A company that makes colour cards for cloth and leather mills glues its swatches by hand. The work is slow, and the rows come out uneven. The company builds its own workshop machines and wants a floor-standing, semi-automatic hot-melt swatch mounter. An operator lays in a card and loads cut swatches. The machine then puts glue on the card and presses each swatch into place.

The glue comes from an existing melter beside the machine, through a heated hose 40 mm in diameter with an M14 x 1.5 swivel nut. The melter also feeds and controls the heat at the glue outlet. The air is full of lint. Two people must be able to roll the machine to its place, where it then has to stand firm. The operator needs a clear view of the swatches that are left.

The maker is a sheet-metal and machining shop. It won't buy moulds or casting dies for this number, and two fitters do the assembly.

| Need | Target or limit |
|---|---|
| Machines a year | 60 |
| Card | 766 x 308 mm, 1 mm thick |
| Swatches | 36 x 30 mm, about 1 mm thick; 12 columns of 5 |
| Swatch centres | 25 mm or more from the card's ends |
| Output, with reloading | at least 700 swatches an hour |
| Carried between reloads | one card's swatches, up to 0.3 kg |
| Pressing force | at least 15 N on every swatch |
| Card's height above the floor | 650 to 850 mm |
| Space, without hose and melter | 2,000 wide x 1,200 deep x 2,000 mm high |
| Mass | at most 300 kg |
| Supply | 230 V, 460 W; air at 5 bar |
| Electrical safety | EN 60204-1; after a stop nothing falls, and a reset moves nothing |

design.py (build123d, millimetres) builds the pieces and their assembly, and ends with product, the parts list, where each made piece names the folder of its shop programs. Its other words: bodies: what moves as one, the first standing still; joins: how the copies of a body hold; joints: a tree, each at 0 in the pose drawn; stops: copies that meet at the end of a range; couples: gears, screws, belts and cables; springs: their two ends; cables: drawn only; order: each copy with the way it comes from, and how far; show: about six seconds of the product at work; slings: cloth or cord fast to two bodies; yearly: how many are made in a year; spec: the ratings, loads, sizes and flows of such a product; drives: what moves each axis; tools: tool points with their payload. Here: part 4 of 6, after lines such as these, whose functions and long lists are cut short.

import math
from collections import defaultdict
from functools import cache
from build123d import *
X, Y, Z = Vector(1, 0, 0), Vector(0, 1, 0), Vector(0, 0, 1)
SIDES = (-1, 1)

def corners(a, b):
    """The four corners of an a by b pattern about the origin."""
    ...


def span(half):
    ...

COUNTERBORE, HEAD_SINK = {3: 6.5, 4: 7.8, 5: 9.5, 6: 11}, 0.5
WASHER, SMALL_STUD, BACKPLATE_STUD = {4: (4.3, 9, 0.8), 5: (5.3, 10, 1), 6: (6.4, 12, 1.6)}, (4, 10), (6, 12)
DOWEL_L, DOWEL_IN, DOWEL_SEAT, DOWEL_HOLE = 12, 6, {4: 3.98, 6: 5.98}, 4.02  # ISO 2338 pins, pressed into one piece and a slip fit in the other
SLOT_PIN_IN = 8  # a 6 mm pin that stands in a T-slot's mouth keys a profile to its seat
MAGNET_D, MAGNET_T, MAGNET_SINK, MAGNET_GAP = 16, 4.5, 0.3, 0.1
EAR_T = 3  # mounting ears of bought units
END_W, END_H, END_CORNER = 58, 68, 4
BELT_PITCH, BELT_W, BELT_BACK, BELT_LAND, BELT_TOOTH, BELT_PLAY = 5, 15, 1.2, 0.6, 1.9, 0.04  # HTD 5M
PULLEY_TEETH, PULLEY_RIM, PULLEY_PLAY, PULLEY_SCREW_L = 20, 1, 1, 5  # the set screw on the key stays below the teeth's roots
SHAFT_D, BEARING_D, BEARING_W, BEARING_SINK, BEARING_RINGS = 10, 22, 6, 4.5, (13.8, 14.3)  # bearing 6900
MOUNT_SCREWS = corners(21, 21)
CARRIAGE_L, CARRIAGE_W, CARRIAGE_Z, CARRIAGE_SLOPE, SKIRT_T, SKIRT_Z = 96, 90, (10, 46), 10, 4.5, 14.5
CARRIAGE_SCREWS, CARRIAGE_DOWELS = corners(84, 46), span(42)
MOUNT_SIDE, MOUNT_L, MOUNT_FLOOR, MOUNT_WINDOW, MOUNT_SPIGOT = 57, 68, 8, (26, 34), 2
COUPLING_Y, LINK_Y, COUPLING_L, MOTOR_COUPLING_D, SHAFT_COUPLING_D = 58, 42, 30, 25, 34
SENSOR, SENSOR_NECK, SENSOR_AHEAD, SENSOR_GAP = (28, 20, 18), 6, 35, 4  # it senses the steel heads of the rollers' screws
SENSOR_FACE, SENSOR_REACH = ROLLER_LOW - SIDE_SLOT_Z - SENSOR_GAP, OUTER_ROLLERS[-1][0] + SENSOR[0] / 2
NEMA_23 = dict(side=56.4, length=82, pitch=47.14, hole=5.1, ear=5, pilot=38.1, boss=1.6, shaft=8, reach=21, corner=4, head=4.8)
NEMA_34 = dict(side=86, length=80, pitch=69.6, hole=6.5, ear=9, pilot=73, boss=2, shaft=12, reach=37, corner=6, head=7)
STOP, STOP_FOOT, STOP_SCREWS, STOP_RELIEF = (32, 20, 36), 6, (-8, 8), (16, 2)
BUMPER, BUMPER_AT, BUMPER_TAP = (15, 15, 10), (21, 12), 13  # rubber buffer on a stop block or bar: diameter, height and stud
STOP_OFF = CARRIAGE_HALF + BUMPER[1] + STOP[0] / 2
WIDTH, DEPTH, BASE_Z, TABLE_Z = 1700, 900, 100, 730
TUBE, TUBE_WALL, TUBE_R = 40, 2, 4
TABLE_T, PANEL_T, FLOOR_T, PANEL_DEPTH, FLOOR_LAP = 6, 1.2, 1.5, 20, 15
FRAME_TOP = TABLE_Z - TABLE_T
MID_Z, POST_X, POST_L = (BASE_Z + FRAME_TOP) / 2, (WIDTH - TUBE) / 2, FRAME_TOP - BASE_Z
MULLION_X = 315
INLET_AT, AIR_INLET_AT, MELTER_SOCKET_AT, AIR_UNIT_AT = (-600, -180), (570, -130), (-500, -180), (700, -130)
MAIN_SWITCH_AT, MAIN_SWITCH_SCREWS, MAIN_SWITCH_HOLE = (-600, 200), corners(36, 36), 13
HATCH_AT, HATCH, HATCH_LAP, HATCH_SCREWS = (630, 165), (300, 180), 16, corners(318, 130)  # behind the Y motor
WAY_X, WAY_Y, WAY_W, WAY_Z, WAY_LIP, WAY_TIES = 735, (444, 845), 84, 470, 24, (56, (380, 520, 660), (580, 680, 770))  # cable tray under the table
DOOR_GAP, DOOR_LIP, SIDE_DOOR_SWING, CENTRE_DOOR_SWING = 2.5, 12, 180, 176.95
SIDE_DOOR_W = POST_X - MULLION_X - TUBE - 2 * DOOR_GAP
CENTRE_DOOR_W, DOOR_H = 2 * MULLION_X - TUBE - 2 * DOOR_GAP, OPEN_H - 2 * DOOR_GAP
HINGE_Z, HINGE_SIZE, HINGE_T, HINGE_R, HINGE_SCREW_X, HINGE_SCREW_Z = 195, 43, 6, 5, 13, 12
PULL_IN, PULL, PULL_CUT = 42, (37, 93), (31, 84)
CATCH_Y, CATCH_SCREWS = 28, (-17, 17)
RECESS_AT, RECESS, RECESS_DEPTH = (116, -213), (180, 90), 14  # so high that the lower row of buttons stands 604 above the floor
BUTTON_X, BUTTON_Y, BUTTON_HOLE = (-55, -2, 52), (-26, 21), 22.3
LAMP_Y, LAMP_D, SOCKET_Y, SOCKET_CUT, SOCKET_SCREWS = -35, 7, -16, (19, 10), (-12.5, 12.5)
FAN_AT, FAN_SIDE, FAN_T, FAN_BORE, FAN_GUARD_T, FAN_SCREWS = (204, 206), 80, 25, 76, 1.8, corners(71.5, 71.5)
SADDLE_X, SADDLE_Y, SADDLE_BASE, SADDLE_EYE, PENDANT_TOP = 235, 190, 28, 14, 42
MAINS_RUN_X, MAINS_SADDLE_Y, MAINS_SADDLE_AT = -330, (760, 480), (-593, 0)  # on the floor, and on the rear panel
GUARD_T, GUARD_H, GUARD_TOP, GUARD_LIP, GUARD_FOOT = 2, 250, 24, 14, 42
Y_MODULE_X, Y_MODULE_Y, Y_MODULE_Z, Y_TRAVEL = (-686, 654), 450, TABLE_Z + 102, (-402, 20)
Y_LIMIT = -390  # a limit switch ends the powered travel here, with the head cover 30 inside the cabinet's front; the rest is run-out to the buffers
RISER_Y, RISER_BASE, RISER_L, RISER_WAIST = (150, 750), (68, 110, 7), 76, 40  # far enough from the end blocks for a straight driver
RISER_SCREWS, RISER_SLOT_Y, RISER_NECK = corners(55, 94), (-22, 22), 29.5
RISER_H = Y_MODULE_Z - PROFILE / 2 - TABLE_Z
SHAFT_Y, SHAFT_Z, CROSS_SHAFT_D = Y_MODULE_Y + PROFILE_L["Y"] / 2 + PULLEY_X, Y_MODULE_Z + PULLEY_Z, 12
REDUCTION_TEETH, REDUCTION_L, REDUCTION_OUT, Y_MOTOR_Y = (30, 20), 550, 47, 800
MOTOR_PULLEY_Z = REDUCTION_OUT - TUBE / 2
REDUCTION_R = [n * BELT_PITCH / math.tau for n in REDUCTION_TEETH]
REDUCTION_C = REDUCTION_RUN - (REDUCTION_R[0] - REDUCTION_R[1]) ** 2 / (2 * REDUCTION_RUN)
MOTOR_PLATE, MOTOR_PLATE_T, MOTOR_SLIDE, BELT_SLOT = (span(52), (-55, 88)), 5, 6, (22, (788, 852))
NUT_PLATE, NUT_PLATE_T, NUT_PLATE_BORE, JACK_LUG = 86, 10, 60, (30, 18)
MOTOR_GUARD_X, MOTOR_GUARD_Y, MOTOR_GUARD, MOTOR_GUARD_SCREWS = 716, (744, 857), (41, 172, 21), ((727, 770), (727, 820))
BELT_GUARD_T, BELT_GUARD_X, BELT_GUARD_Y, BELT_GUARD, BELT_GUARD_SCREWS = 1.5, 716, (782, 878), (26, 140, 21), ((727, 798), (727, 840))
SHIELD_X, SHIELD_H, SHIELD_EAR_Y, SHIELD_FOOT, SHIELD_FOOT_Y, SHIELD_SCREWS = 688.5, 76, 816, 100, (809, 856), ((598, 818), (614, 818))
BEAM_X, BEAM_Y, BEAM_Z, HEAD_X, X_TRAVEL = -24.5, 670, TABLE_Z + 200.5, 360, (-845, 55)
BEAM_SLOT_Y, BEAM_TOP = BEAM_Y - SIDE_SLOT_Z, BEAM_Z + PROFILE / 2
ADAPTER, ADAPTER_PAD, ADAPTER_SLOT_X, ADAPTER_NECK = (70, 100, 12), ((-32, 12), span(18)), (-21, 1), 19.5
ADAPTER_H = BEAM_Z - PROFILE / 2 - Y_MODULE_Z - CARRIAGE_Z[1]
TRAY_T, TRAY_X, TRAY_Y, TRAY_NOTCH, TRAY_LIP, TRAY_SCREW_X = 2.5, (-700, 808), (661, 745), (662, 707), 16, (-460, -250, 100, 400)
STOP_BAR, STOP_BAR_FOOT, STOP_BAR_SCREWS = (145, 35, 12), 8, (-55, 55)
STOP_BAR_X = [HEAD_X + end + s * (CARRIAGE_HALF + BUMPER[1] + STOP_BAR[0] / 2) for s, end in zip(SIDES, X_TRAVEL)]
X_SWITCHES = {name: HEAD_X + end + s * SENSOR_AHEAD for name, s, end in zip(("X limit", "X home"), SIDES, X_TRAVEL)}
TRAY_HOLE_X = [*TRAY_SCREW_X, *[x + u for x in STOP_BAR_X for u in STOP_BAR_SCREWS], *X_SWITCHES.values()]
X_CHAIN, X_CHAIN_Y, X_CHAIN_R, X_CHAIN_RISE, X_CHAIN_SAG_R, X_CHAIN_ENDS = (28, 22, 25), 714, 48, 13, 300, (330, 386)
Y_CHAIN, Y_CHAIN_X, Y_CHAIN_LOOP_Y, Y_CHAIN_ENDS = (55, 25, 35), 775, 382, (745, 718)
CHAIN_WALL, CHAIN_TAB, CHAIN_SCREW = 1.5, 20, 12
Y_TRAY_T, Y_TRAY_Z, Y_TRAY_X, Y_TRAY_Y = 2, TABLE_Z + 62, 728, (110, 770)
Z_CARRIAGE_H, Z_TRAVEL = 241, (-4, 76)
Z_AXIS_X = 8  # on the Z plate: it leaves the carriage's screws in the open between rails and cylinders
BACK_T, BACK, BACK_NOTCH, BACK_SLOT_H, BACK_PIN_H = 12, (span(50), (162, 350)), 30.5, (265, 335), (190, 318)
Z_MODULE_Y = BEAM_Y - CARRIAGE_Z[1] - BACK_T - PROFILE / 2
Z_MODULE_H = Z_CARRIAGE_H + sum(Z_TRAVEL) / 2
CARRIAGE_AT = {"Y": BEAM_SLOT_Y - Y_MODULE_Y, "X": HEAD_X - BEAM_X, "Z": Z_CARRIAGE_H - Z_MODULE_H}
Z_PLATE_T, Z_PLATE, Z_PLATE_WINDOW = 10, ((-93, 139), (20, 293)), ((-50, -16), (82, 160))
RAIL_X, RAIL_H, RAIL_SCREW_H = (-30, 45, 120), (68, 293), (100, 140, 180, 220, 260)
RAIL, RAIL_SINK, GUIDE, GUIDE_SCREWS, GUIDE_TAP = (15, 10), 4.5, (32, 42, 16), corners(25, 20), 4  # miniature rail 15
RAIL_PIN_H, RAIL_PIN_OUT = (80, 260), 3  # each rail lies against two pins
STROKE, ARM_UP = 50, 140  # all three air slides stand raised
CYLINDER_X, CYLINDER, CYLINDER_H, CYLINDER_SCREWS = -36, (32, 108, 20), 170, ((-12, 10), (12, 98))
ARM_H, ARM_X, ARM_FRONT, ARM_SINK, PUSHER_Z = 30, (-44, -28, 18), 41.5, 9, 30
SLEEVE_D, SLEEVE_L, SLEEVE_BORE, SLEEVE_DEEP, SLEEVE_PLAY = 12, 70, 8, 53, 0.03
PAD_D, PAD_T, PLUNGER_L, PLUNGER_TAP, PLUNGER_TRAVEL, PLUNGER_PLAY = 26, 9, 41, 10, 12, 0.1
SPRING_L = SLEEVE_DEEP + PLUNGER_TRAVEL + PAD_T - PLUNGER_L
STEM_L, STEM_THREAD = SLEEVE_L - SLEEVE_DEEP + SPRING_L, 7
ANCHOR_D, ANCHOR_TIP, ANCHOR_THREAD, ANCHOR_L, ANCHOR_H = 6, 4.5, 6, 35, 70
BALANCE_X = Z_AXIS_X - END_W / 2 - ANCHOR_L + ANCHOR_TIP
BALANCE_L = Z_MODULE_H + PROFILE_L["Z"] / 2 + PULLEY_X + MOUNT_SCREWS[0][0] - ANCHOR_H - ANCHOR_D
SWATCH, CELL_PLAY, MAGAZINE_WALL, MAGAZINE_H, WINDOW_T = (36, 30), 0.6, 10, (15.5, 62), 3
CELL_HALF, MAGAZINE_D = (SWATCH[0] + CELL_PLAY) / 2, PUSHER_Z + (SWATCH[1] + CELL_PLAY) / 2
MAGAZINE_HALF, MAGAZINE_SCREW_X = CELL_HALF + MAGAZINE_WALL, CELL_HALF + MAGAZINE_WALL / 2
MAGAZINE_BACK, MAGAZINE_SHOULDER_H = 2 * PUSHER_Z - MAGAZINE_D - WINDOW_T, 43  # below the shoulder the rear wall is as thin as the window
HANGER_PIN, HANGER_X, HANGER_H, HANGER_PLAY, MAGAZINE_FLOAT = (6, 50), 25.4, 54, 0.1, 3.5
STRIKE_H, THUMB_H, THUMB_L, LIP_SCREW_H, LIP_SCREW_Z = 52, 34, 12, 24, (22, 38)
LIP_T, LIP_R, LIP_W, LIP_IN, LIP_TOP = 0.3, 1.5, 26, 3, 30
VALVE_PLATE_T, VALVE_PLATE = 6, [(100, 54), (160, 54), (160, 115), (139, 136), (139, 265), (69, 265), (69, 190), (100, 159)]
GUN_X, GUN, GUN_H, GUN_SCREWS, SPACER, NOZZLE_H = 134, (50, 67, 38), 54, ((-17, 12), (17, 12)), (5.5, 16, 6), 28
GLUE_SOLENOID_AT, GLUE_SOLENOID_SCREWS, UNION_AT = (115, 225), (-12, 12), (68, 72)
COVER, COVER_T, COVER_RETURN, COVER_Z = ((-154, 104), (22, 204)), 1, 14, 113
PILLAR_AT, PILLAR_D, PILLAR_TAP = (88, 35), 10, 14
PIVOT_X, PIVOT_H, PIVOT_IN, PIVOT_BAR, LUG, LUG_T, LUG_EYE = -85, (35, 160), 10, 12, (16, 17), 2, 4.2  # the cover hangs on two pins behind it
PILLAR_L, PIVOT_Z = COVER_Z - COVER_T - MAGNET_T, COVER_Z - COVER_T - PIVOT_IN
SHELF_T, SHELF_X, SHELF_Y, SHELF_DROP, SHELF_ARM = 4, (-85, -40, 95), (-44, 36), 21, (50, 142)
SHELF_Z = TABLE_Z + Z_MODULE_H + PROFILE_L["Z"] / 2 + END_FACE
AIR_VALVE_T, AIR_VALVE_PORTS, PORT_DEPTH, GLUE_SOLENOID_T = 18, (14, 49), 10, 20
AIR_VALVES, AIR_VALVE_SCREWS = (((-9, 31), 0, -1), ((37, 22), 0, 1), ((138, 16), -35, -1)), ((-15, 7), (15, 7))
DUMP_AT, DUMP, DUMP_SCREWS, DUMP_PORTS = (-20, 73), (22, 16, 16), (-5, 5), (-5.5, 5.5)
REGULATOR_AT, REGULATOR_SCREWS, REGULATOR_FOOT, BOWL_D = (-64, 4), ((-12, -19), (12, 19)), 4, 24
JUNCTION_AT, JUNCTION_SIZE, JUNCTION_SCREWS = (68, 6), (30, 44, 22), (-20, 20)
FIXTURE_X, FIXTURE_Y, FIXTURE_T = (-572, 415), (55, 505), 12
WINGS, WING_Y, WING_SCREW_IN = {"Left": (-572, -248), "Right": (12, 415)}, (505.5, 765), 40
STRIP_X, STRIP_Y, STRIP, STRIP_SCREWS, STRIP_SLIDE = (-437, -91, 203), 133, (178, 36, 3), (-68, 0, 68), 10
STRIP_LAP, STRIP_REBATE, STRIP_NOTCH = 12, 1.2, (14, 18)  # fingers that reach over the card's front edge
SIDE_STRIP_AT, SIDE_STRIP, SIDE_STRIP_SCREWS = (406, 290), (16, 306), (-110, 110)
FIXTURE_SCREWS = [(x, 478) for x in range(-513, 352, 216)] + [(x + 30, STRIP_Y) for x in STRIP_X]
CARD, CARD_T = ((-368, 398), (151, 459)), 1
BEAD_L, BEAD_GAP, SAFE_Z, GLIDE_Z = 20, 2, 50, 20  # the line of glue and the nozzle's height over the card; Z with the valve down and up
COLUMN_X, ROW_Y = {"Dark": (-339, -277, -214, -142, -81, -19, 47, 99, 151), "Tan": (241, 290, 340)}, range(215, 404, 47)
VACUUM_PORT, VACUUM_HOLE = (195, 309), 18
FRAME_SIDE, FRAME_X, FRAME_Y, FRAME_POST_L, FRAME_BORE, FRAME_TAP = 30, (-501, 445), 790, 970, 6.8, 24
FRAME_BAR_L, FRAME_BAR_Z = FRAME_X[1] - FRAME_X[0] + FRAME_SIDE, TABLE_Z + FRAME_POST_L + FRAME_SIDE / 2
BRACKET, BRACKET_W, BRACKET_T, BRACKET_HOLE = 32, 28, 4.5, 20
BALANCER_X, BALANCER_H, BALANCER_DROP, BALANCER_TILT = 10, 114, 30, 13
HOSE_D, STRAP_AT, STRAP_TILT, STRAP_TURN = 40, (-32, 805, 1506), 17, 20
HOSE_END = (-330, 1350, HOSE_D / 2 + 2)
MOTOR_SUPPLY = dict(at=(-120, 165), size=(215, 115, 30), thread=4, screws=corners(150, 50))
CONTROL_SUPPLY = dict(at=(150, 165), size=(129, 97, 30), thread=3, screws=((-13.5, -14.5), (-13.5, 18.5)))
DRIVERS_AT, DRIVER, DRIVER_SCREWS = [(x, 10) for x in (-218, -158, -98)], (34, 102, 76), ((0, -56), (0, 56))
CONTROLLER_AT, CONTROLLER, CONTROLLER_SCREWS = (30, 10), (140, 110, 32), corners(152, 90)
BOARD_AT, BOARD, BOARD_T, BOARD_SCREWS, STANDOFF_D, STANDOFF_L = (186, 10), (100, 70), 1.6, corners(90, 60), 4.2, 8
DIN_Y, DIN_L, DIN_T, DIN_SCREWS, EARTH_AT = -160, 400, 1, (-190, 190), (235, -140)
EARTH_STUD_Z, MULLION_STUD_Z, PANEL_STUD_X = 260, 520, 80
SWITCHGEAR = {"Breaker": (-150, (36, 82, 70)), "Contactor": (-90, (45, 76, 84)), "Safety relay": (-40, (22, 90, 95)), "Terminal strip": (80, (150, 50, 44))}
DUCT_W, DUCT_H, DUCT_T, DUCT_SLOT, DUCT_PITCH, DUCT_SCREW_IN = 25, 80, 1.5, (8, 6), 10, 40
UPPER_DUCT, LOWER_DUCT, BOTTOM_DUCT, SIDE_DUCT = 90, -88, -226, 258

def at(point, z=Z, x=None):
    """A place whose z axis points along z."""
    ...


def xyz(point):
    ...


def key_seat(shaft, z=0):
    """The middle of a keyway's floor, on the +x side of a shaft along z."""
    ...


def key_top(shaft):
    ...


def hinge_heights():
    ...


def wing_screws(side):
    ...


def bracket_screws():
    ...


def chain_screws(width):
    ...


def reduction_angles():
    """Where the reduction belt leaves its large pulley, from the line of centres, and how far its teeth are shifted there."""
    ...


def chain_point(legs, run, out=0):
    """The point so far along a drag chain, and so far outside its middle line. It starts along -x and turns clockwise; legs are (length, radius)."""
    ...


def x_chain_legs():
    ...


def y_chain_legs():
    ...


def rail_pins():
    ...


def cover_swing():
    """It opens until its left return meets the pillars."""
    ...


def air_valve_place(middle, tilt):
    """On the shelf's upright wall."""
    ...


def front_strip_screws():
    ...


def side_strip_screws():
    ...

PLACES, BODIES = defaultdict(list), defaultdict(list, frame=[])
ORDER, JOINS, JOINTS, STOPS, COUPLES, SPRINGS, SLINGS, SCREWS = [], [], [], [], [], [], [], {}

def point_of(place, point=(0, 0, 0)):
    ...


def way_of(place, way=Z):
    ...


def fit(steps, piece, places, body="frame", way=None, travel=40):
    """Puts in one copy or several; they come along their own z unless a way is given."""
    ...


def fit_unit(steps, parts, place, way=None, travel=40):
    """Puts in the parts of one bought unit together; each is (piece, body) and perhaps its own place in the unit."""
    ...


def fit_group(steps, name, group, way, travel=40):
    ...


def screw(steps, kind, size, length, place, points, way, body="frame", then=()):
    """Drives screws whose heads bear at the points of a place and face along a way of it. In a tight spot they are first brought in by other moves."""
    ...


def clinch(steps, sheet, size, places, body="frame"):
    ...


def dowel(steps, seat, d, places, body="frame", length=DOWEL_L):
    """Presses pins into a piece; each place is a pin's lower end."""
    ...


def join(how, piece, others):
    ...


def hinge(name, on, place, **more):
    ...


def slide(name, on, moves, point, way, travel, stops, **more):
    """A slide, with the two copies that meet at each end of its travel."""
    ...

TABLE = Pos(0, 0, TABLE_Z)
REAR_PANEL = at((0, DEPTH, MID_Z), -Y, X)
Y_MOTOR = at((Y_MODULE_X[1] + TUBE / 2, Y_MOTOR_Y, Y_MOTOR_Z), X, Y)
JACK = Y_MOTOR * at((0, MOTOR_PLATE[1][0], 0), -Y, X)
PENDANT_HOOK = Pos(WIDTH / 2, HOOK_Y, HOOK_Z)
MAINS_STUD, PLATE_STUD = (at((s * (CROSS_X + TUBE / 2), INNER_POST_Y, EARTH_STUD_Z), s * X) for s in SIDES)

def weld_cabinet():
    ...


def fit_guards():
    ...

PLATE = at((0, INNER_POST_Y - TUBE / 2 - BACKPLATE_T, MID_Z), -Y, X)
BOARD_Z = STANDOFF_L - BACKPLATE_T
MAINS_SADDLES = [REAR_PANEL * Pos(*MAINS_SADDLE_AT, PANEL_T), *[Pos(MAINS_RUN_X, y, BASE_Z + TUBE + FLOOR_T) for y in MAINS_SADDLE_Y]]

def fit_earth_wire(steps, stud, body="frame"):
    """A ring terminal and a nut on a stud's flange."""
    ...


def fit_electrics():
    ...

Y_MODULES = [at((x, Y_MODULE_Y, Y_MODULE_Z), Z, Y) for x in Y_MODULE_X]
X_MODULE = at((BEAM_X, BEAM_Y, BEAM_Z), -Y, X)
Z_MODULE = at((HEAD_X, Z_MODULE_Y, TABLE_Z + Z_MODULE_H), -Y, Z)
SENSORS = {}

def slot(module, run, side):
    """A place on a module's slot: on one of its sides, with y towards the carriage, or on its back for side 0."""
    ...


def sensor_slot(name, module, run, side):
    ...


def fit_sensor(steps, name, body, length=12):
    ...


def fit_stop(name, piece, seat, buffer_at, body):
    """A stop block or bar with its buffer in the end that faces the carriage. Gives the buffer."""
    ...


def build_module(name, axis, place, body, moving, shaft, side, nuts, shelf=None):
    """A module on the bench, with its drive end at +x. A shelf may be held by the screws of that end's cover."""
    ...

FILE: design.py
def fit_motor(steps, axis, axle, shaft, body, turn):
    """A NEMA 23 motor on its mount, coupled to a module's drive shaft. Gives the motor's place."""
    mount = axle * Pos(0, 0, END_W / 2)
    fit(steps, "Motor mount", mount, body, travel=50)
    screw(steps, "Cap screw", 4, 20, mount, [(*p, MOUNT_FLOOR) for p in MOUNT_SCREWS], Z, body)
    coupling = fit(steps, "Motor coupling", axle * Pos(0, 0, COUPLING_Y), f"{axis} shaft", travel=50)
    motor = mount * at((0, 0, MOUNT_L), -Z, X) * Rot(0, 0, turn)
    _, rotor = fit_unit(steps, [(f"{axis} motor", body), (f"{axis} motor shaft", f"{axis} shaft")], motor, way_of(mount))
    join("clamp", coupling, [rotor, shaft])
    screw(steps, "Cap screw", 5, 12, motor, [(*p, -NEMA_23["ear"]) for p in corners(NEMA_23["pitch"], NEMA_23["pitch"])], -Z, body)
    return motor


def fit_y_module(s, name, x, module, shaft):
    """Buffers on blocks stop the gantry inside the cabinet's front, and at the rear short of the hose frame."""
    run, first = CARRIAGE_AT["Y"], len(BODIES["gantry"])
    # The front stop and both switches stand on the module's outer side, out of the way of the glue valve's elbow
    seats = [slot(module, run + Y_TRAVEL[0] - STOP_OFF, -s), slot(module, run + Y_TRAVEL[1] + STOP_OFF, s)]
    switches = {"Y home": (run + Y_TRAVEL[1] + SENSOR_AHEAD, -s), "Y limit": (run + Y_LIMIT - SENSOR_REACH, -s)} if s > 0 else {}
    nuts = [slot(module, y + v - Y_MODULE_Y, 0) for y in RISER_Y for v in RISER_SLOT_Y] + [seat * Pos(u, 0) for seat in seats for u in STOP_SCREWS]
    steps, shaft, axle, caps, _ = build_module(name, "Y", module, "frame", "gantry", shaft, s, nuts + [sensor_slot(switch, module, *where) for switch, where in switches.items()])
    for y in RISER_Y:
        group = []
        dowel(group, fit(group, "Riser", Pos(x, y, TABLE_Z)), 6, Pos(x, y, TABLE_Z + RISER_H - SLOT_PIN_IN))
        fit_group(steps, f"{name} riser at {y}", group, -Z)
    screw(steps, "Cap screw", 5, 35, Pos(x, 0, TABLE_Z + RISER_H - RISER_NECK), [(0, y + v, 0) for y in RISER_Y for v in RISER_SLOT_Y], -Z)
    coupling = fit(steps, "Shaft coupling", axle * Pos(0, 0, LINK_Y), "Y shaft")
    for switch in switches:
        fit_sensor(steps, switch, "frame")
    if s > 0:
        tail = axle * Pos(0, 0, -REDUCTION_OUT)
        fit(steps, "Parallel key", tail * key_seat(SHAFT_D), "Y shaft")
        fit(steps, "Reduction pulley", tail, "Y shaft", X)
        screw(steps, "Set screw", 4, 12, tail, [(key_top(SHAFT_D) + 12, 0, 0)], X, "Y shaft")
    fit_group(ORDER, name, steps, [X * 15] * (s > 0) + [Z * 60, Y * -40, Z * GUARD_H])
    if s < 0:
        fit(ORDER, "Cross shaft", at((sum(Y_MODULE_X) / 2, SHAFT_Y, SHAFT_Z), X), "Y shaft")
    join("clamp", coupling, [shaft, "Cross shaft-1"])
    # The right-hand module is screwed down last with the beam on and run from end to end, so the risers' holes take up the spacing; its front stop, which stands over one of these screws, goes on after that
    screw(ORDER, "Cap screw", 5, 12, Pos(x, 0, TABLE_Z + RISER_BASE[2]), [(u, y + v, 0) for y in RISER_Y for u, v in RISER_SCREWS], Z, then=[Z * GUARD_H])
    ORDER[-1]["aside"] = {copy: xyz(Y * -CARRIAGE_L) for copy in BODIES["gantry"][first:]}
    bumpers = []
    for where, seat in zip(("front", "rear"), seats):
        bumpers.append(fit_stop(f"{name} {where} stop", "Stop block", seat, (s * STOP[0] / 2, *BUMPER_AT), "frame"))
        screw(ORDER, "Cap screw", 5, 25, seat, [(u, 0, STOP[1]) for u in STOP_SCREWS], Z)
    return caps, bumpers


def fit_y_drive():
    """The motor, its nut plate and its guard go in through the rear hatch."""
    leave, line, phase = reduction_angles()
    run = math.sqrt(REDUCTION_C**2 - (REDUCTION_R[0] - REDUCTION_R[1]) ** 2)
    rotor = Rot(0, 0, math.degrees(line + leave - (phase - run) % BELT_PITCH / REDUCTION_R[1]))
    pulley, out = Y_MOTOR * rotor * Pos(0, 0, MOTOR_PULLEY_Z), [Z * -50, Y * 200]
    group = []
    fit_unit(group, [("Y motor", "frame"), ("Y motor shaft", "Y motor", rotor)], Y_MOTOR)
    small = fit(group, "Motor pulley", pulley, "Y motor")
    screw(group, "Set screw", 4, PULLEY_SCREW_L, pulley, [(key_top(NEMA_34["shaft"]) + PULLEY_SCREW_L, 0, 0)], X, "Y motor")
    fit_group(ORDER, "Y motor", group, [X * -50, *out])
    fit(ORDER, "Nut plate", Y_MOTOR * Pos(0, 0, MOTOR_PLATE_T), way=[X * 40, *out])
    screw(ORDER, "Cap screw", 6, 25, Y_MOTOR, [(*p, -NEMA_34["ear"]) for p in corners(NEMA_34["pitch"], NEMA_34["pitch"])], -Z, then=[X * -120])
    fit(ORDER, "Belt shield", TABLE, way=[Z * 3, X * 100, Z * 4, X * 30, Y * -8, Z * GUARD_H])
    screw(ORDER, "Button screw", 5, 6, TABLE, [(*p, BELT_GUARD_T) for p in SHIELD_SCREWS], Z, then=[Z * GUARD_H])
    belt = fit(ORDER, "Reduction belt", at((Y_MODULE_X[1] + REDUCTION_OUT, SHAFT_Y, SHAFT_Z), X, (0, math.cos(line), math.sin(line))), way="threaded")
    screw(ORDER, "Cap screw", 5, 25, JACK, [(0, MOTOR_PLATE_T + NUT_PLATE_T / 2, MOTOR_PLATE_T)], Z, then=[Y * 200])
    fit(ORDER, "Belt guard", TABLE, way=[Z * 8, X * 40, Y * -8, Z * GUARD_H])
    screw(ORDER, "Button screw", 5, 6, TABLE, [(*p, BELT_GUARD_T) for p in BELT_GUARD_SCREWS], Z)
    under, hatch = Pos(0, 0, FRAME_TOP), REAR_PANEL * at((*HATCH_AT, 0), -Z, X)
    fit(ORDER, "Motor guard", under, way=[Z * -10, X * 40, *out])
    screw(ORDER, "Button screw", 5, 6, under, [(*p, -BELT_GUARD_T) for p in MOTOR_GUARD_SCREWS], -Z, then=[Z * -100, Y * 200])
    fit(ORDER, "Hatch", hatch)
    screw(ORDER, "Button screw", 4, 8, hatch, [(*p, PANEL_T) for p in HATCH_SCREWS], Z)
    hinge("Y motor", "frame", Y_MOTOR)
    COUPLES.append({"follows": "Y motor", "drive": "Y shaft", "between": [small, "Reduction pulley-1"], "belt": belt})


def fit_y_axis():
    for module in zip(SIDES, ("left Y", "right Y"), Y_MODULE_X, Y_MODULES, ("Link shaft", "Through shaft")):
        caps, buffers = fit_y_module(*module)
    slide("Y", "frame", "gantry", (0, BEAM_SLOT_Y, Y_MODULE_Z), Y, Y_TRAVEL, zip(caps, buffers))
    fit_y_drive()


def fit_x_axis():
    adapters = [Pos(x, BEAM_SLOT_Y, Y_MODULE_Z + CARRIAGE_Z[1]) * Rot(0, 0, turn) for x, turn in zip(Y_MODULE_X, (180, 0))]
    nuts = [slot(X_MODULE, point_of(adapter, (u, 0, 0)).X - BEAM_X, -1) for adapter in adapters for u in ADAPTER_SLOT_X]
    nuts += [slot(X_MODULE, x - BEAM_X, 1) for x in TRAY_HOLE_X]
    steps, shaft, axle, caps, _ = build_module("X", "X", X_MODULE, "gantry", "head", "Drive shaft", 1, nuts)
    for k, adapter in enumerate(adapters, 1):
        group = []
        dowel(group, fit(group, "Beam adapter", adapter, "gantry"), 6, adapter * Pos(sum(ADAPTER_SLOT_X) / 2, 0, ADAPTER_H - SLOT_PIN_IN), "gantry")
        fit_group(steps, f"beam adapter {k}", group, -Z)
        screw(steps, "Cap screw", 5, 25, adapter, [(u, 0, ADAPTER_H - ADAPTER_NECK) for u in ADAPTER_SLOT_X], -Z, "gantry")
    fit_group(ORDER, "X module", steps, Z, 120)
    for adapter in adapters:
        screw(ORDER, "Cap screw", 5, 25, adapter, [(v, u, ADAPTER[2] - 5 - HEAD_SINK) for u, v in CARRIAGE_SCREWS], Z, "gantry")
    group, buffers, top = [], [], Pos(0, 0, BEAM_TOP + TRAY_T)
    tray = fit(group, "X tray", Pos(0, 0, BEAM_TOP), "gantry")
    clinch(group, tray, 4, [at((X_CHAIN_ENDS[0] + CHAIN_SCREW, X_CHAIN_Y + y, BEAM_TOP), -Z) for y in chain_screws(X_CHAIN[0])], "gantry")
    clinch(group, tray, 4, [top * Pos(Y_CHAIN_X + x, Y_CHAIN_ENDS[1] + CHAIN_SCREW) for x in chain_screws(Y_CHAIN[0])], "gantry")
    fit_group(ORDER, "X tray", group, [Y * 10, Z * 60])
    screw(ORDER, "Button screw", 5, 8, top, [(x, BEAM_SLOT_Y, 0) for x in TRAY_SCREW_X], Z, "gantry")
    for s, (switch, x), middle in zip(SIDES, X_SWITCHES.items(), STOP_BAR_X):
        SENSORS[switch], seat = (top * at((u, BEAM_SLOT_Y, 0), Z, -X) for u in (x, middle))
        fit_sensor(ORDER, switch, "gantry", 14)
        buffers.append(fit_stop(f"{switch} stop", "Stop bar", seat, (s * STOP_BAR[0] / 2, BUMPER_AT[0], STOP_BAR[2] / 2), "gantry"))
        screw(ORDER, "Cap screw", 5, 14, seat, [(u, 0, STOP_BAR[2] - 5 - HEAD_SINK) for u in STOP_BAR_SCREWS], Z, "gantry")
    slide("X", "gantry", "head", (HEAD_X, BEAM_Y, BEAM_Z), X, X_TRAVEL, zip(caps, buffers))
    return fit_motor(ORDER, "X", axle, shaft, "gantry", 90)


# ---- Head ------------------------------------------------------------------------------------------------------------
SHELF = Pos(HEAD_X, Z_MODULE_Y, SHELF_Z)
HEAD = at((HEAD_X - Z_AXIS_X, Z_MODULE_Y - CARRIAGE_Z[1] - Z_PLATE_T, TABLE_Z), -Y, X)
REGULATOR = SHELF * Pos(*REGULATOR_AT, SHELF_T - SHELF_DROP)
JUNCTION = SHELF * Pos(*JUNCTION_AT, SHELF_T)
VALVES = [SHELF * air_valve_place(middle, tilt) for middle, tilt, _ in AIR_VALVES]
COILS = [valve * Rot(0, 0, 90 - 90 * side) for valve, (_, _, side) in zip(VALVES, AIR_VALVES)]
DUMP_VALVE = SHELF * air_valve_place(DUMP_AT, 0)
CYLINDERS = [HEAD * Pos(x + CYLINDER_X, CYLINDER_H) for x in RAIL_X]
VALVE_FACE = HEAD * Pos(0, 0, ARM_FRONT + VALVE_PLATE_T)
GLUE_VALVE = VALVE_FACE * Pos(GUN_X, GUN_H, SPACER[2])
GLUE_SOLENOID = VALVE_FACE * Pos(*GLUE_SOLENOID_AT)
NOZZLE = GLUE_VALVE * at((0, NOZZLE_H - GUN_H, GUN[2] / 2), Y)
UNION = GLUE_VALVE * at((*UNION_AT, GUN[2] / 2), Y)
GLUE_Z, PLACE_Z = FIXTURE_T + CARD_T + BEAD_GAP + STROKE - NOZZLE_H, round(FIXTURE_T + 2 * CARD_T + LIP_T - MAGAZINE_H[0], 1)


def build_z_plate():
    """On the bench it gets its pins, magnets and pillars."""
    steps, body = [], "tool plate"
    plate = fit(steps, "Z plate", HEAD, body)
    dowel(steps, plate, 4, [HEAD * Pos(*p, RAIL_PIN_OUT - DOWEL_L) for p in rail_pins()], body)
    dowel(steps, plate, HANGER_PIN[0], [HEAD * Pos(x + s * HANGER_X, HANGER_H, -Z_PLATE_T) for x in RAIL_X[:2] for s in SIDES], body, HANGER_PIN[1])
    fit(steps, "Cover pillar", HEAD * Pos(*PILLAR_AT), body)
    for h in PIVOT_H:
        dowel(steps, fit(steps, "Hinge pillar", HEAD * Pos(PIVOT_X, h), body), 4, HEAD * at((PIVOT_X, h + PIVOT_BAR / 2 - DOWEL_IN, PIVOT_Z), Y), body)
    screw(steps, "Cap screw", 4, 20, HEAD, [(*p, -Z_PLATE_T) for p in (PILLAR_AT, *[(PIVOT_X, h) for h in PIVOT_H])], -Z, body)
    magnets = [*[(x, STRIKE_H, -MAGNET_T - MAGNET_GAP) for x in RAIL_X[:2]], (*PILLAR_AT, PILLAR_L)]
    fit(steps, "Pot magnet", [HEAD * Pos(*p) for p in magnets], body)
    screw(steps, "Flat screw", 4, 12, HEAD * Pos(0, 0, MAGNET_T - MAGNET_SINK), magnets, Z, body)
    return steps


def fit_z_axis():
    back = at((HEAD_X, BEAM_Y - CARRIAGE_Z[1], TABLE_Z), -Y, X)
    group = []
    dowel(group, fit(group, "Head plate", back, "head"), 6, [back * Pos(0, h, BACK_T - SLOT_PIN_IN) for h in BACK_PIN_H], "head")
    fit_group(ORDER, "head plate", group, -Y)
    screw(ORDER, "Cap screw", 5, 25, back, [(x, BEAM_Z - TABLE_Z + y, BACK_T - 5 - HEAD_SINK) for x, y in CARRIAGE_SCREWS], Z, "head")
    nuts = [slot(Z_MODULE, h - Z_MODULE_H, 0) for h in BACK_SLOT_H] + [sensor_slot("Z home", Z_MODULE, CARRIAGE_AT["Z"] + Z_TRAVEL[1] + SENSOR_AHEAD, 1)]
    steps, shaft, axle, caps, buffers = build_module("Z", "Z", Z_MODULE, "head", "tool plate", "Drive shaft", -1, nuts, SHELF)
    fit_sensor(steps, "Z home", "head")
    motor = fit_motor(steps, "Z", axle, shaft, "head", 180)
    fit_unit(steps, [(piece, "head") for piece in ("Head regulator", "Regulator knob", "Filter bowl")], REGULATOR, travel=70)
    screw(steps, "Button screw", 3, 8, REGULATOR, [(*p, REGULATOR_FOOT) for p in REGULATOR_SCREWS], Z, "head")
    fit(steps, "Junction box", JUNCTION, "head")
    screw(steps, "Button screw", 3, 6, JUNCTION, [(x, 0, EAR_T) for x in JUNCTION_SCREWS], Z, "head")
    for valve, coil in zip(VALVES, COILS):
        fit_unit(steps, [("Air valve", "head"), ("Valve coil", "head", valve.inverse() * coil)], valve)
        screw(steps, "Cap screw", 3, 25, valve, [(*p, AIR_VALVE_T) for p in AIR_VALVE_SCREWS], Z, "head")
    spare = VALVES[0] * at((-AIR_VALVE_PORTS[0] / 2, AIR_VALVE_PORTS[1] / 2, AIR_VALVE_T / 2), Y)
    join("press", "Air valve-1", fit(steps, "Port plug", spare, "head"))  # the push-in fitting's collet grips it
    fit_unit(steps, [("Dump valve", "head"), ("Dump coil", "head")], DUMP_VALVE)
    screw(steps, "Cap screw", 3, 20, DUMP_VALVE, [(x, 0, DUMP[2]) for x in DUMP_SCREWS], Z, "head")
    fit_group(ORDER, "Z module", steps, -Y, 120)
    screw(ORDER, "Cap screw", 5, 12, back, [(0, h, 5 + HEAD_SINK) for h in BACK_SLOT_H], -Z, "head")
    fit_group(ORDER, "Z plate", build_z_plate(), -Y, 150)
    screw(ORDER, "Cap screw", 5, 25, HEAD, [(Z_AXIS_X + v, Z_CARRIAGE_H + u, -5 - HEAD_SINK) for u, v in CARRIAGE_SCREWS], Z, "tool plate")
    low = point_of(HEAD, (BALANCE_X, ANCHOR_H + ANCHOR_D / 2, ANCHOR_TIP - ANCHOR_L - Z_PLATE_T))
    high = low + Z * BALANCE_L
    fit(ORDER, "Spring anchor", HEAD * at((BALANCE_X, ANCHOR_H, -Z_PLATE_T), -Z), "tool plate")
    fit(ORDER, "Spring anchor", at((HEAD_X - END_W / 2, high.Y, high.Z + ANCHOR_D / 2), -X), "head")
    SPRINGS.append({"copy": fit(ORDER, "Balance spring", Pos(low), "head", -X), "from": ["head", xyz(high)], "to": ["tool plate", xyz(low)]})
    slide("Z", "head", "tool plate", point_of(Z_MODULE), Z, Z_TRAVEL, zip(caps, buffers))
    return motor


def fit_air_slide(name, x, cylinder, **more):
    """Rail, cylinder and arm. Gives the arm's place."""
    arm = HEAD * Pos(x, ARM_UP)
    fit(ORDER, "Rail", HEAD * Pos(x, 0), "tool plate")
    screw(ORDER, "Cap screw", 3, 12, HEAD, [(x, h, RAIL[1] - RAIL_SINK) for h in RAIL_SCREW_H], Z, "tool plate")
    fit(ORDER, "Guide block", arm, name, Z, RAIL_H[1] - ARM_UP + GUIDE[1] / 2 + 2)
    rod = arm * at((CYLINDER_X, ARM_H / 2, CYLINDER[2] / 2), Y)
    pair = fit_unit(ORDER, [("Air cylinder", "tool plate"), ("Piston rod", name, cylinder.inverse() * rod)], cylinder)
    screw(ORDER, "Cap screw", 4, 25, cylinder, [(*p, CYLINDER[2]) for p in CYLINDER_SCREWS], Z, "tool plate")
    fit(ORDER, "Slide arm", arm, name, [Z * -12, Y * -120])
    slide(name, "tool plate", name, arm.position, -Z, (0, STROKE), [pair, pair], **more)
    return arm


def fit_pusher(side, x, cylinder):
    name, plunger = f"{side} pusher", f"{side} plunger"
    arm = fit_air_slide(name, x, cylinder)
    screw(ORDER, "Cap screw", 3, 20, arm, [(*p, ARM_FRONT - ARM_SINK) for p in GUIDE_SCREWS], Z, name)
    group, mouth = [], arm * at((0, ARM_H / 2 - SLEEVE_L, PUSHER_Z), Y)
    sleeve = fit(group, "Pusher sleeve", mouth, name)
    spring = fit(group, "Plunger spring", mouth * Pos(0, 0, SLEEVE_DEEP - SPRING_L), name, -Z, SLEEVE_L)
    pad = fit(group, "Plunger", mouth * Pos(0, 0, -PLUNGER_TRAVEL - PAD_T), plunger, -Z)
    stem = fit(group, "Shoulder screw", mouth * Pos(0, 0, SLEEVE_L - STEM_L), plunger, travel=SLEEVE_L)
    fit_group(ORDER, name, group, [Z * -40, Y * -60])
    screw(ORDER, "Set screw", 4, 12, arm, [(ARM_X[2], 0, PUSHER_Z)], X, name)
    slide(plunger, name, plunger, mouth.position, Z, (0, PLUNGER_TRAVEL), [(stem, sleeve), (pad, sleeve)])
    SPRINGS.append({"copy": spring, "from": [name, xyz(point_of(mouth, (0, 0, SLEEVE_DEEP)))], "to": [plunger, xyz(point_of(mouth, (0, 0, SLEEVE_DEEP - SPRING_L)))]})


def fit_magazine(side, x):
    """It is filled at the bench from its open top, and pushed onto its pins until the magnet takes the steel screw in its back."""
    group, name, place = [], f"{side} magazine", HEAD * Pos(x, 0)
    pane, holes = place * Pos(0, 0, MAGAZINE_D), [(s * MAGAZINE_SCREW_X, THUMB_H, LIP_T) for s in SIDES]
    front, rear = pane * Pos(0, 0, WINDOW_T), place * at((0, 0, MAGAZINE_BACK), -Z, -X)
    cassette = fit(group, "Magazine", place, name)
    screw(group, "Flat screw", 6, 12, place, [(0, STRIKE_H, 0)], -Z, name)
    fit(group, "Magazine window", pane, name)
    for face in (front, rear):
        fit(group, "Separator", face, name)
    fit(group, "Thumb screw", [front * Pos(*p) for p in holes], name)
    screw(group, "Button screw", 4, 8, rear, holes, Z, name)
    for s in SIDES:
        lip = place * at((0, 0, PUSHER_Z), s * Z, s * X)
        fit(group, "Magazine lip", lip, name, s * X)
        screw(group, "Button screw", 3, 6, lip, [(MAGAZINE_HALF + LIP_T, LIP_SCREW_H, z - PUSHER_Z) for z in LIP_SCREW_Z], X, name)
    fit_group(ORDER, name, group, -Y, 130)
    slide(name, "tool plate", name, point_of(place, (0, HANGER_H, 0)), -Y, (0, HANGER_PIN[1] - Z_PLATE_T + 2), [(cassette, "Z plate-1")], comes_out=True, after={"head cover": cover_swing()})


def hang_head_cover():
    group, name = [], "head cover"
    lugs = [HEAD * at((PIVOT_X, h + PIVOT_BAR / 2, PIVOT_Z), Y, -X) for h in PIVOT_H]
    cover = fit(group, "Head cover", HEAD * Pos(0, 0, COVER_Z), name)
    join("weld", cover, fit(group, "Cover lug", lugs, name, Y))
    join("glue", cover, fit(group, "Cover window", HEAD * Pos(0, 0, COVER_Z - COVER_T), name, Y))
    fit_group(ORDER, name, group, [Z * (DOWEL_L - DOWEL_IN + 1), Y * -120])
    hinge(name, "tool plate", lugs[0] * Rot(180, 0, 0), range=[0, cover_swing()], lifts_off=True, holds_by="hand")  # shut, the magnet on the third pillar holds it
    STOPS.extend([{"joint": name, "at": 0, "between": [cover, "Pot magnet-3"]}, {"joint": name, "at": cover_swing(), "between": [cover, "Hinge pillar-1"]}])


def fit_tools():
    for side, x, cylinder in zip(("left", "right"), RAIL_X, CYLINDERS):
        fit_pusher(side, x, cylinder)
    lift = "valve lift"
    arm = fit_air_slide(lift, RAIL_X[2], CYLINDERS[2], after={"Z": GLUE_Z})  # down, the nozzle stands 37 below the lips; its reed switch then bars Z from going lower
    fit(ORDER, "Valve plate", HEAD * Pos(0, 0, ARM_FRONT), lift)
    screw(ORDER, "Cap screw", 3, 35, arm, [(*p, ARM_FRONT + VALVE_PLATE_T) for p in GUIDE_SCREWS], Z, lift)
    fit(ORDER, "Heat spacer", [VALVE_FACE * Pos(GUN_X + x, GUN_H + y) for x, y in GUN_SCREWS], lift)
    fit_unit(ORDER, [("Glue valve", lift), ("Glue valve fittings", lift), ("Nozzle", lift, GLUE_VALVE.inverse() * NOZZLE)], GLUE_VALVE)
    screw(ORDER, "Cap screw", 5, 50, GLUE_VALVE, [(*p, GUN[2]) for p in GUN_SCREWS], Z, lift)
    fit(ORDER, "Glue solenoid", GLUE_SOLENOID, lift)
    screw(ORDER, "Cap screw", 3, 25, GLUE_SOLENOID, [(x, 0, GLUE_SOLENOID_T) for x in GLUE_SOLENOID_SCREWS], Z, lift)
    fit(ORDER, "Hose union", UNION, lift)
    for side, x in zip(("left", "right"), RAIL_X):
        fit_magazine(side, x)
    hang_head_cover()


Y_CHAIN_START = at((Y_CHAIN_X, Y_CHAIN_ENDS[0], Y_TRAY_Z + Y_CHAIN[1] / 2), X, Y)
X_CHAIN_START = at((X_CHAIN_ENDS[0], X_CHAIN_Y, BEAM_TOP + TRAY_T + X_CHAIN[1] / 2), -Y, X)

def fit_chain(piece, start, size, legs, bodies, far_way):
    """A drag chain, screwed down by its near tab, and from above or below by its far one."""
    chain, (x, y) = fit(ORDER, piece, start, bodies[0], "opened"), chain_point(legs, sum(length for length, _ in legs), size[1] / 2)
    screw(ORDER, "Button screw", 4, 8, start, [(CHAIN_SCREW, CHAIN_WALL - size[1] / 2, z) for z in chain_screws(size[0])], Y, bodies[0], [way_of(start, X) * 100])
    screw(ORDER, "Button screw", 4, 8, start, [(x + CHAIN_SCREW, y - CHAIN_WALL * (far_way < 0), z) for z in chain_screws(size[0])], far_way * Y, bodies[1], [way_of(start, X) * 100])
    SLINGS.append([chain, *bodies])  # it rolls link by link, and never comes taut


# ---- Fixture and hose frame ------------------------------------------------------------------------------------------
BALANCER = at((BALANCER_X, FRAME_Y, FRAME_BAR_Z - BALANCER_DROP), -Y, X) * Rot(0, 0, -BALANCER_TILT)
STRAP = Pos(*STRAP_AT) * Rot(0, 0, -STRAP_TURN) * Rot(0, -STRAP_TILT, 0)
FAR_UNION = at(HOSE_END, -Y)


def fit_fixture():
    """Shims under its screws bring it level with the gantry's plane within 0.3; the magazines' float takes up the rest."""
    group, top = [], TABLE * Pos(0, 0, FIXTURE_T)
    fixture = fit(group, "Fixture", TABLE)
    fit(group, "Vacuum fitting", TABLE * Pos(*VACUUM_PORT), way=-Z)
    fit_group(ORDER, "fixture", group, Z, 60)
    for side in WINGS:
        fit(ORDER, f"{side} wing", TABLE)
    screw(ORDER, "Flat screw", 6, 20, top, [(*p, 0) for p in FIXTURE_SCREWS + wing_screws("Left") + wing_screws("Right")], Z)
    fit(ORDER, "Front strip", [top * Pos(x, STRIP_Y) for x in STRIP_X])
    fit(ORDER, "Side strip", top * Pos(*SIDE_STRIP_AT))
    fit(ORDER, "Washer M4", [top * Pos(*p, STRIP[2]) for p in front_strip_screws()])
    screw(ORDER, "Button screw", 4, 12, top, [(*p, STRIP[2] + WASHER[4][2]) for p in front_strip_screws()], Z)
    screw(ORDER, "Flat screw", 4, 12, top, [(*p, STRIP[2]) for p in side_strip_screws()], Z)
    return top, fixture


def lay_card(top, fixture):
    group = []
    card = fit(group, "Card", top)
    for colour, columns in COLUMN_X.items():
        join("glue", card, fit(group, f"{colour} swatch", [top * Pos(x, y, CARD_T) for x in columns for y in ROW_Y]))
    fit_group(ORDER, "card", group, [Y * (STRIP_LAP + 1), Z * 6.5, Y * -400])
    join("rests", card, fixture)


def fit_hose_frame():
    group, h = [], FRAME_SIDE / 2
    feet = [at((x + s * h, FRAME_Y, TABLE_Z), Z, s * X) for x in FRAME_X for s in SIDES]
    knees = [at((x - s * h, FRAME_Y, FRAME_BAR_Z - h), -Z, -s * X) for x, s in zip(FRAME_X, SIDES)]
    bar = fit(group, "Frame bar", at((sum(FRAME_X) / 2, FRAME_Y, FRAME_BAR_Z), X))
    fit(group, "Slot nut", [knee * Pos(BRACKET_HOLE, 0, 0) for knee in knees], way=X, travel=FRAME_BAR_L)
    for x, s in zip(FRAME_X, SIDES):
        join("press", bar, fit(group, "Frame cap", at((x + s * h, FRAME_Y, FRAME_BAR_Z), s * X)))
    fit(group, "Frame post", [Pos(x, FRAME_Y, TABLE_Z + FRAME_POST_L / 2) for x in FRAME_X], way=-Z)
    fit(group, "Slot nut", [bracket * at((0, 0, BRACKET_HOLE), X, Z) for bracket in knees + feet], way=-Z, travel=FRAME_POST_L)
    for bracket in knees + feet:
        fit(group, "Corner bracket", bracket, way=way_of(bracket, X))
        screw(group, "Cap screw", 5, 10, bracket, [(BRACKET_T, 0, BRACKET_HOLE)], X)
    for knee in knees:
        screw(group, "Cap screw", 5, 10, knee, [(BRACKET_HOLE, 0, BRACKET_T)], Z)
    fit_group(ORDER, "hose frame", group, Z, 300)
    screw(ORDER, "Cap screw", 5, 10, TABLE, [(*p, BRACKET_T) for p in bracket_screws()], Z, then=[Z * 40, Y * 32, Z * 300])
    screw(ORDER, "Cap screw", 8, 25, TABLE, [(x, FRAME_Y, -TABLE_T) for x in FRAME_X], -Z, then=[Z * -TUBE, Y * -DEPTH])
    case, _ = fit_unit(ORDER, [("Balancer", "frame"), ("Balancer dial", "frame")], BALANCER)
    band = fit(ORDER, "Hanger", Pos(BALANCER_X, FRAME_Y, FRAME_BAR_Z), way="tied")
    join("tie", band, [bar, case])
    fit(ORDER, "Balancer hook", BALANCER * at((0, -BALANCER_H - 2, 0), Y), way=-Y)
    fit(ORDER, "Hose union", FAR_UNION, way=Z)


# ---- Doors -----------------------------------------------------------------------------------------------------------
CENTRE_DOOR = at((0, 0, MID_Z), Y, X)
PANEL = CENTRE_DOOR * at((*RECESS_AT, PANEL_T + RECESS_DEPTH), -Z, X)
PANEL_FACE = PANEL * Pos(0, 0, PANEL_T)
OPERATORS = [(name, PANEL_FACE * Pos(BUTTON_X[i], -BUTTON_Y[j])) for name, i, j in (("Green button", 1, 0), ("Reset button", 2, 0), ("Selector", 0, 1), ("Stop button", 1, 1), ("Green button", 2, 1))]
LAMP, SOCKET = PANEL_FACE * Pos(BUTTON_X[0], -LAMP_Y), PANEL_FACE * Pos(BUTTON_X[0], -SOCKET_Y)
FAN = CENTRE_DOOR * Pos(*FAN_AT, PANEL_T)
SADDLES = [CENTRE_DOOR * Pos(SADDLE_X, 0, PANEL_T), Pos(SADDLE_X, SADDLE_Y, BASE_Z + TUBE + FLOOR_T)]
DOOR_STUD = PANEL * at((PANEL_STUD_X, 0, 0), -Z, X)
PENDANT_PLACE = PENDANT_HOOK * at((0, 0, 0), X, Y)


def fit_controls(steps, leaf, body):
    join("weld", fit(steps, "Button panel", PANEL, body, Y), [leaf, fit(steps, "Earth stud", DOOR_STUD, body)])
    fit_earth_wire(steps, DOOR_STUD, body)
    for name, place in OPERATORS:
        fit_unit(steps, [(f"{name} bezel", body), (name, body)], place)
        fit(steps, "Contact block", place, body, Y)
    fit(steps, "Power lamp", LAMP, body)
    fit(steps, "Lamp nut", LAMP, body, Y)
    fit(steps, "Pendant socket", SOCKET, body, Y)
    screw(steps, "Button screw", 3, 6, SOCKET, [(x, 0, 0) for x in SOCKET_SCREWS], Z, body)
    fit_unit(steps, [("Fan frame", body), ("Fan rotor", "fan")], FAN)
    guard = CENTRE_DOOR * at((*FAN_AT, 0), -Z, X)
    fit(steps, "Fan guard", guard, body)
    screw(steps, "Button screw", 4, 35, guard, [(*p, FAN_GUARD_T) for p in FAN_SCREWS], Z, body)
    fit(steps, "Nut M4", [FAN * Pos(*p, FAN_T) for p in FAN_SCREWS], body, travel=12)
    hinge("fan", body, FAN)
    join("glue", fit(steps, "Cable saddle", SADDLES[0], body), leaf)
    join("glue", fit(ORDER, "Cable saddle", SADDLES[1], way=[Z * 10, Y * -2 * SADDLE_Y]), "Floor-1")


def hang_door(name, piece, place, width, hinge_tube, catch_tube, swing, meets=None):
    """It opens until its hinges' leaves lie on each other, unless two other copies meet first."""
    group = []
    leaf = fit(group, piece, place, name)
    clinch(group, leaf, 5, [place * Pos(width / 2 + DOOR_GAP / 2 - HINGE_SCREW_X, y, PANEL_T) for y in hinge_heights()], name)
    if piece == "Centre door":
        fit_controls(group, leaf, name)
    join("snap", fit(group, "Door pull", place * at((PULL_IN - width / 2, 0, 0), -Z, X), name), leaf)
    pins = [place * at((width / 2 + DOOR_GAP / 2, y, -HINGE_T), Y, X) for y in span(HINGE_Z)]
    for pin in pins:
        leaves = fit_unit(group, [("Frame leaf", "frame"), ("Door leaf", name)], pin, -Y)
        screw(group, "Flat screw", 5, 10, pin, [(-HINGE_SCREW_X, 0, z) for z in span(HINGE_SCREW_Z)], Y, name)
    seat = place * at((-width / 2 - DOOR_GAP, 0, CATCH_Y), X, Y)
    join("crimp", hinge_tube, fit(ORDER, "Rivet nut M5", [pin * at((HINGE_SCREW_X, -HINGE_T, z), Y) for pin in pins for z in span(HINGE_SCREW_Z)]))
    join("crimp", catch_tube, fit(ORDER, "Rivet nut M4", [seat * Pos(x, 0) for x in CATCH_SCREWS]))
    catch = fit(ORDER, "Door catch", seat)
    screw(ORDER, "Button screw", 4, 12, seat, [(x, 0, EAR_T) for x in CATCH_SCREWS], Z)
    fit_group(ORDER, name, group, -Y, 80)
    for pin in pins:
        screw(ORDER, "Flat screw", 5, 16, pin, [(HINGE_SCREW_X, 0, z) for z in span(HINGE_SCREW_Z)], Y)
    hinge(name, "frame", pins[0] * Rot(180, 0, 0), range=[0, swing], holds_by="hand")  # shut, the catch's magnet holds it
    STOPS.extend([{"joint": name, "at": 0, "between": [leaf, catch]}, {"joint": name, "at": swing, "between": meets or leaves}])


def hang_doors():
    middle = (POST_X + MULLION_X) / 2
    hang_door("left door", "Side door", at((-middle, 0, MID_Z), Y, -X), SIDE_DOOR_W, "Hinge post-1", "Catch mullion-1", SIDE_DOOR_SWING)
    hang_door("centre door", "Centre door", CENTRE_DOOR, CENTRE_DOOR_W, "Hinge mullion-1", "Catch mullion-1", CENTRE_DOOR_SWING, ["Pendant plug-1", "Side door-2"])
    hang_door("right door", "Side door", at((middle, 0, MID_Z), Y, X), SIDE_DOOR_W, "Hinge post-2", "Hinge mullion-1", SIDE_DOOR_SWING)
    join("press", fit(ORDER, "Pendant plug", SOCKET, "centre door"), "Pendant socket-1")  # plugged in, and held by its contacts and jack screws
    join("rests", fit(ORDER, "Pendant", PENDANT_PLACE, way=[Z * 14, X * 60]), "Pendant hook-1")


weld_cabinet()
fit_guards()
fit_electrics()
FIXTURE_TOP = fit_fixture()
fit_y_axis()
X_MOTOR = fit_x_axis()
Z_MOTOR = fit_z_axis()
fit_tools()
fit_chain("Y chain", Y_CHAIN_START, Y_CHAIN, y_chain_legs(), ("frame", "gantry"), -1)
fit_chain("X chain", X_CHAIN_START, X_CHAIN, x_chain_legs(), ("gantry", "head"), 1)
fit_hose_frame()
hang_doors()
lay_card(*FIXTURE_TOP)


# ======================================================================================================================
# Cables, tubes and the glue hose
# ======================================================================================================================
CABLES, WORLD = [], Pos()
SHEATH, BLUE, RED, EARTH, AIR = "#131315 rubber", "#2a55b0 plastic", "#b3261e plastic", "#7fae2a plastic", "#1a1a1d plastic"
SLACK, MAINS_Z, SIGNAL_Z = 120, 12, 60  # in the ducts, 230 V lies at the bottom and the signals at the top
SENSOR_LEAD = (0, SENSOR_FACE - SENSOR[1], 13)


def via(body, *points, place=WORLD):
    """Corners of a cable's way."""
    return [(body, point_of(place, p), None) for p in points]


def end(body, place, point, way):
    """A point that a cable passes in a given direction."""
    return [(body, point_of(place, point), way_of(place, way).normalized())]


def cable(d, finish, *parts, draped=False, bend=6):
    """A cable runs straight and bends at its corners; a draped one flows through its points."""
    stations, through = [s for part in parts for s in part], []
    for (_, a, _), (body, p, way), (_, b, _) in zip([stations[0], *stations], stations, [*stations[1:], stations[-1]]):
        if way is not None:
            through.append((body, p, way))
        elif draped or p in (a, b):
            through.append((body, p, (b - a).normalized() if p in (a, b) else ((p - a).normalized() + (b - p).normalized()).normalized()))
        else:
            back = min(bend * d, 0.49 * (p - a).length, 0.49 * (b - p).length)
            through += [(body, p + (q - p).normalized() * back, (q - p).normalized() * s) for q, s in ((a, -1), (b, 1))]
    through = through[:1] + [b for a, b in zip(through, through[1:]) if (b[1] - a[1]).length > 2]
    CABLES.append({"d": d, "finish": finish, "through": [[body, [round(v, 1) for v in p], [round(v, 3) for v in way]] for body, p, way in through]})


def on_plate(*points):
    return via("frame", *points, place=PLATE)


def leg(terminal, duct):
    """From a terminal on the backplate to the duct above or below it."""
    return on_plate(terminal, (terminal[0], duct, terminal[2]))


def wire(d, finish, *parts):
    """In a duct it bends at three diameters."""
    cable(d, finish, *parts, bend=3)


def ducted(d, finish, a, duct, b):
    wire(d, finish, leg(a, duct), leg(b, duct)[::-1])


def upright(side, z, lane=0):
    """From the lower duct to the upper one."""
    return on_plate(*[(side * SIDE_DUCT + lane, duct, z) for duct in (LOWER_DUCT, UPPER_DUCT)])


def gear(name, side, x=0, z=None):
    """A terminal on the upper or lower face of a unit on the top-hat rail."""
    middle, (_, high, deep) = SWITCHGEAR[name]
    return (middle + x, DIN_Y + side * high / 2, z or (deep - 16) * 0.6)


def controller(side, x):
    return (CONTROLLER_AT[0] + x, CONTROLLER_AT[1] + side * CONTROLLER[1] / 2, 16)


def driver(k, side, z):
    return (DRIVERS_AT[k][0] + 8, DRIVERS_AT[k][1] + side * (DRIVER[1] / 2 + 4), z)


def supply(unit, y, x, lane=0):
    """From a supply's terminal, at its right end, out to the side and down to the upper duct."""
    y += unit["at"][1]
    return on_plate((unit["at"][0] + unit["size"][0] / 2, y, MAINS_Z), (x, y, MAINS_Z), (x, UPPER_DUCT + lane, MAINS_Z))


def board(x, y, duct, z=SIGNAL_Z):
    """From a terminal block of the output board to the nearest slot of a duct."""
    x, y = BOARD_AT[0] + x, BOARD_AT[1] + y
    gap = DUCT_PITCH * round(x / DUCT_PITCH)
    return on_plate((x, y, BOARD_Z + BOARD_T), (gap, y, z), (gap, duct, z))


def on_tray(d, lane, layer=0):
    """Out of the upper duct's right end and along the cable tray to its corner, in the lane that it has in the Y chain."""
    x, y, z = SIDE_DUCT + 57 - 0.6 * lane, WAY_Y[0] + WAY_W / 2 - lane, WAY_Z + FLOOR_T + d / 2 + 8 * layer
    return on_plate((x, UPPER_DUCT, 40 + lane)) + via("frame", (x, y, z + 14), (x + 70, y, z), (Y_CHAIN_X + lane, y, z))


def along_floor(x):
    """Through the two clamps on the floor, to the backplate's left edge."""
    z = EAR_T + SADDLE_EYE / 2
    return via("frame", (x, 80, z), place=MAINS_SADDLES[1]) + via("frame", (x, -80, z), place=MAINS_SADDLES[2])


def to_stud(body, stud, side):
    """To the ring terminal on an earth stud, from one side."""
    return via(body, tuple(side * 50 + Z * 12), tuple(side * 4 + Z * 2), place=stud)


def wire_mains():
    (x, y), low, eye = INLET_AT, MAIN_SWITCH_AT[1] - 24, PANEL_T + EAR_T + SADDLE_EYE / 2
    up, down = [[(MAINS_SADDLE_AT[0] + u, v, eye) for v in span(50)] for u in span(3.5)]
    cable(6, SHEATH, via("frame", (x, y, 28), (x, y, 80), (x, y + 70, 80), *up, (x - 8, low - 50, 30), (x - 8, low, 30), place=REAR_PANEL))
    wire(6, SHEATH, via("frame", (x + 14, low, 30), (x + 14, low - 50, 30), *down[::-1], (x + 60, BASE_Z + TUBE + 12 - MID_Z, 60), place=REAR_PANEL), along_floor(-3), on_plate((MAINS_RUN_X, BOTTOM_DUCT - 5, MAINS_Z)), leg(gear("Breaker", -1, 0, MAINS_Z), BOTTOM_DUCT - 5)[::-1])
    cable(3, EARTH, via("frame", (x, y - 9, 28), (x, y - 9, 110), place=REAR_PANEL), to_stud("frame", MAINS_STUD, X))
    cable(3, EARTH, on_plate((EARTH_AT[0], EARTH_AT[1] - 4, 2), (EARTH_AT[0], EARTH_AT[1] - 45, 25)), to_stud("frame", PLATE_STUD, -X))
    ducted(5, SHEATH, gear("Breaker", 1, 10, MAINS_Z), LOWER_DUCT, gear("Contactor", 1, -10, MAINS_Z))
    wire(5, SHEATH, leg(gear("Breaker", 1, -10, MAINS_Z), LOWER_DUCT), upright(-1, MAINS_Z, -3), supply(CONTROL_SUPPLY, 30, 240)[::-1])
    wire(5, SHEATH, leg(gear("Contactor", 1, 10, MAINS_Z), LOWER_DUCT + 5), upright(-1, MAINS_Z + 6, 3), supply(MOTOR_SUPPLY, 40, 40, -5)[::-1])
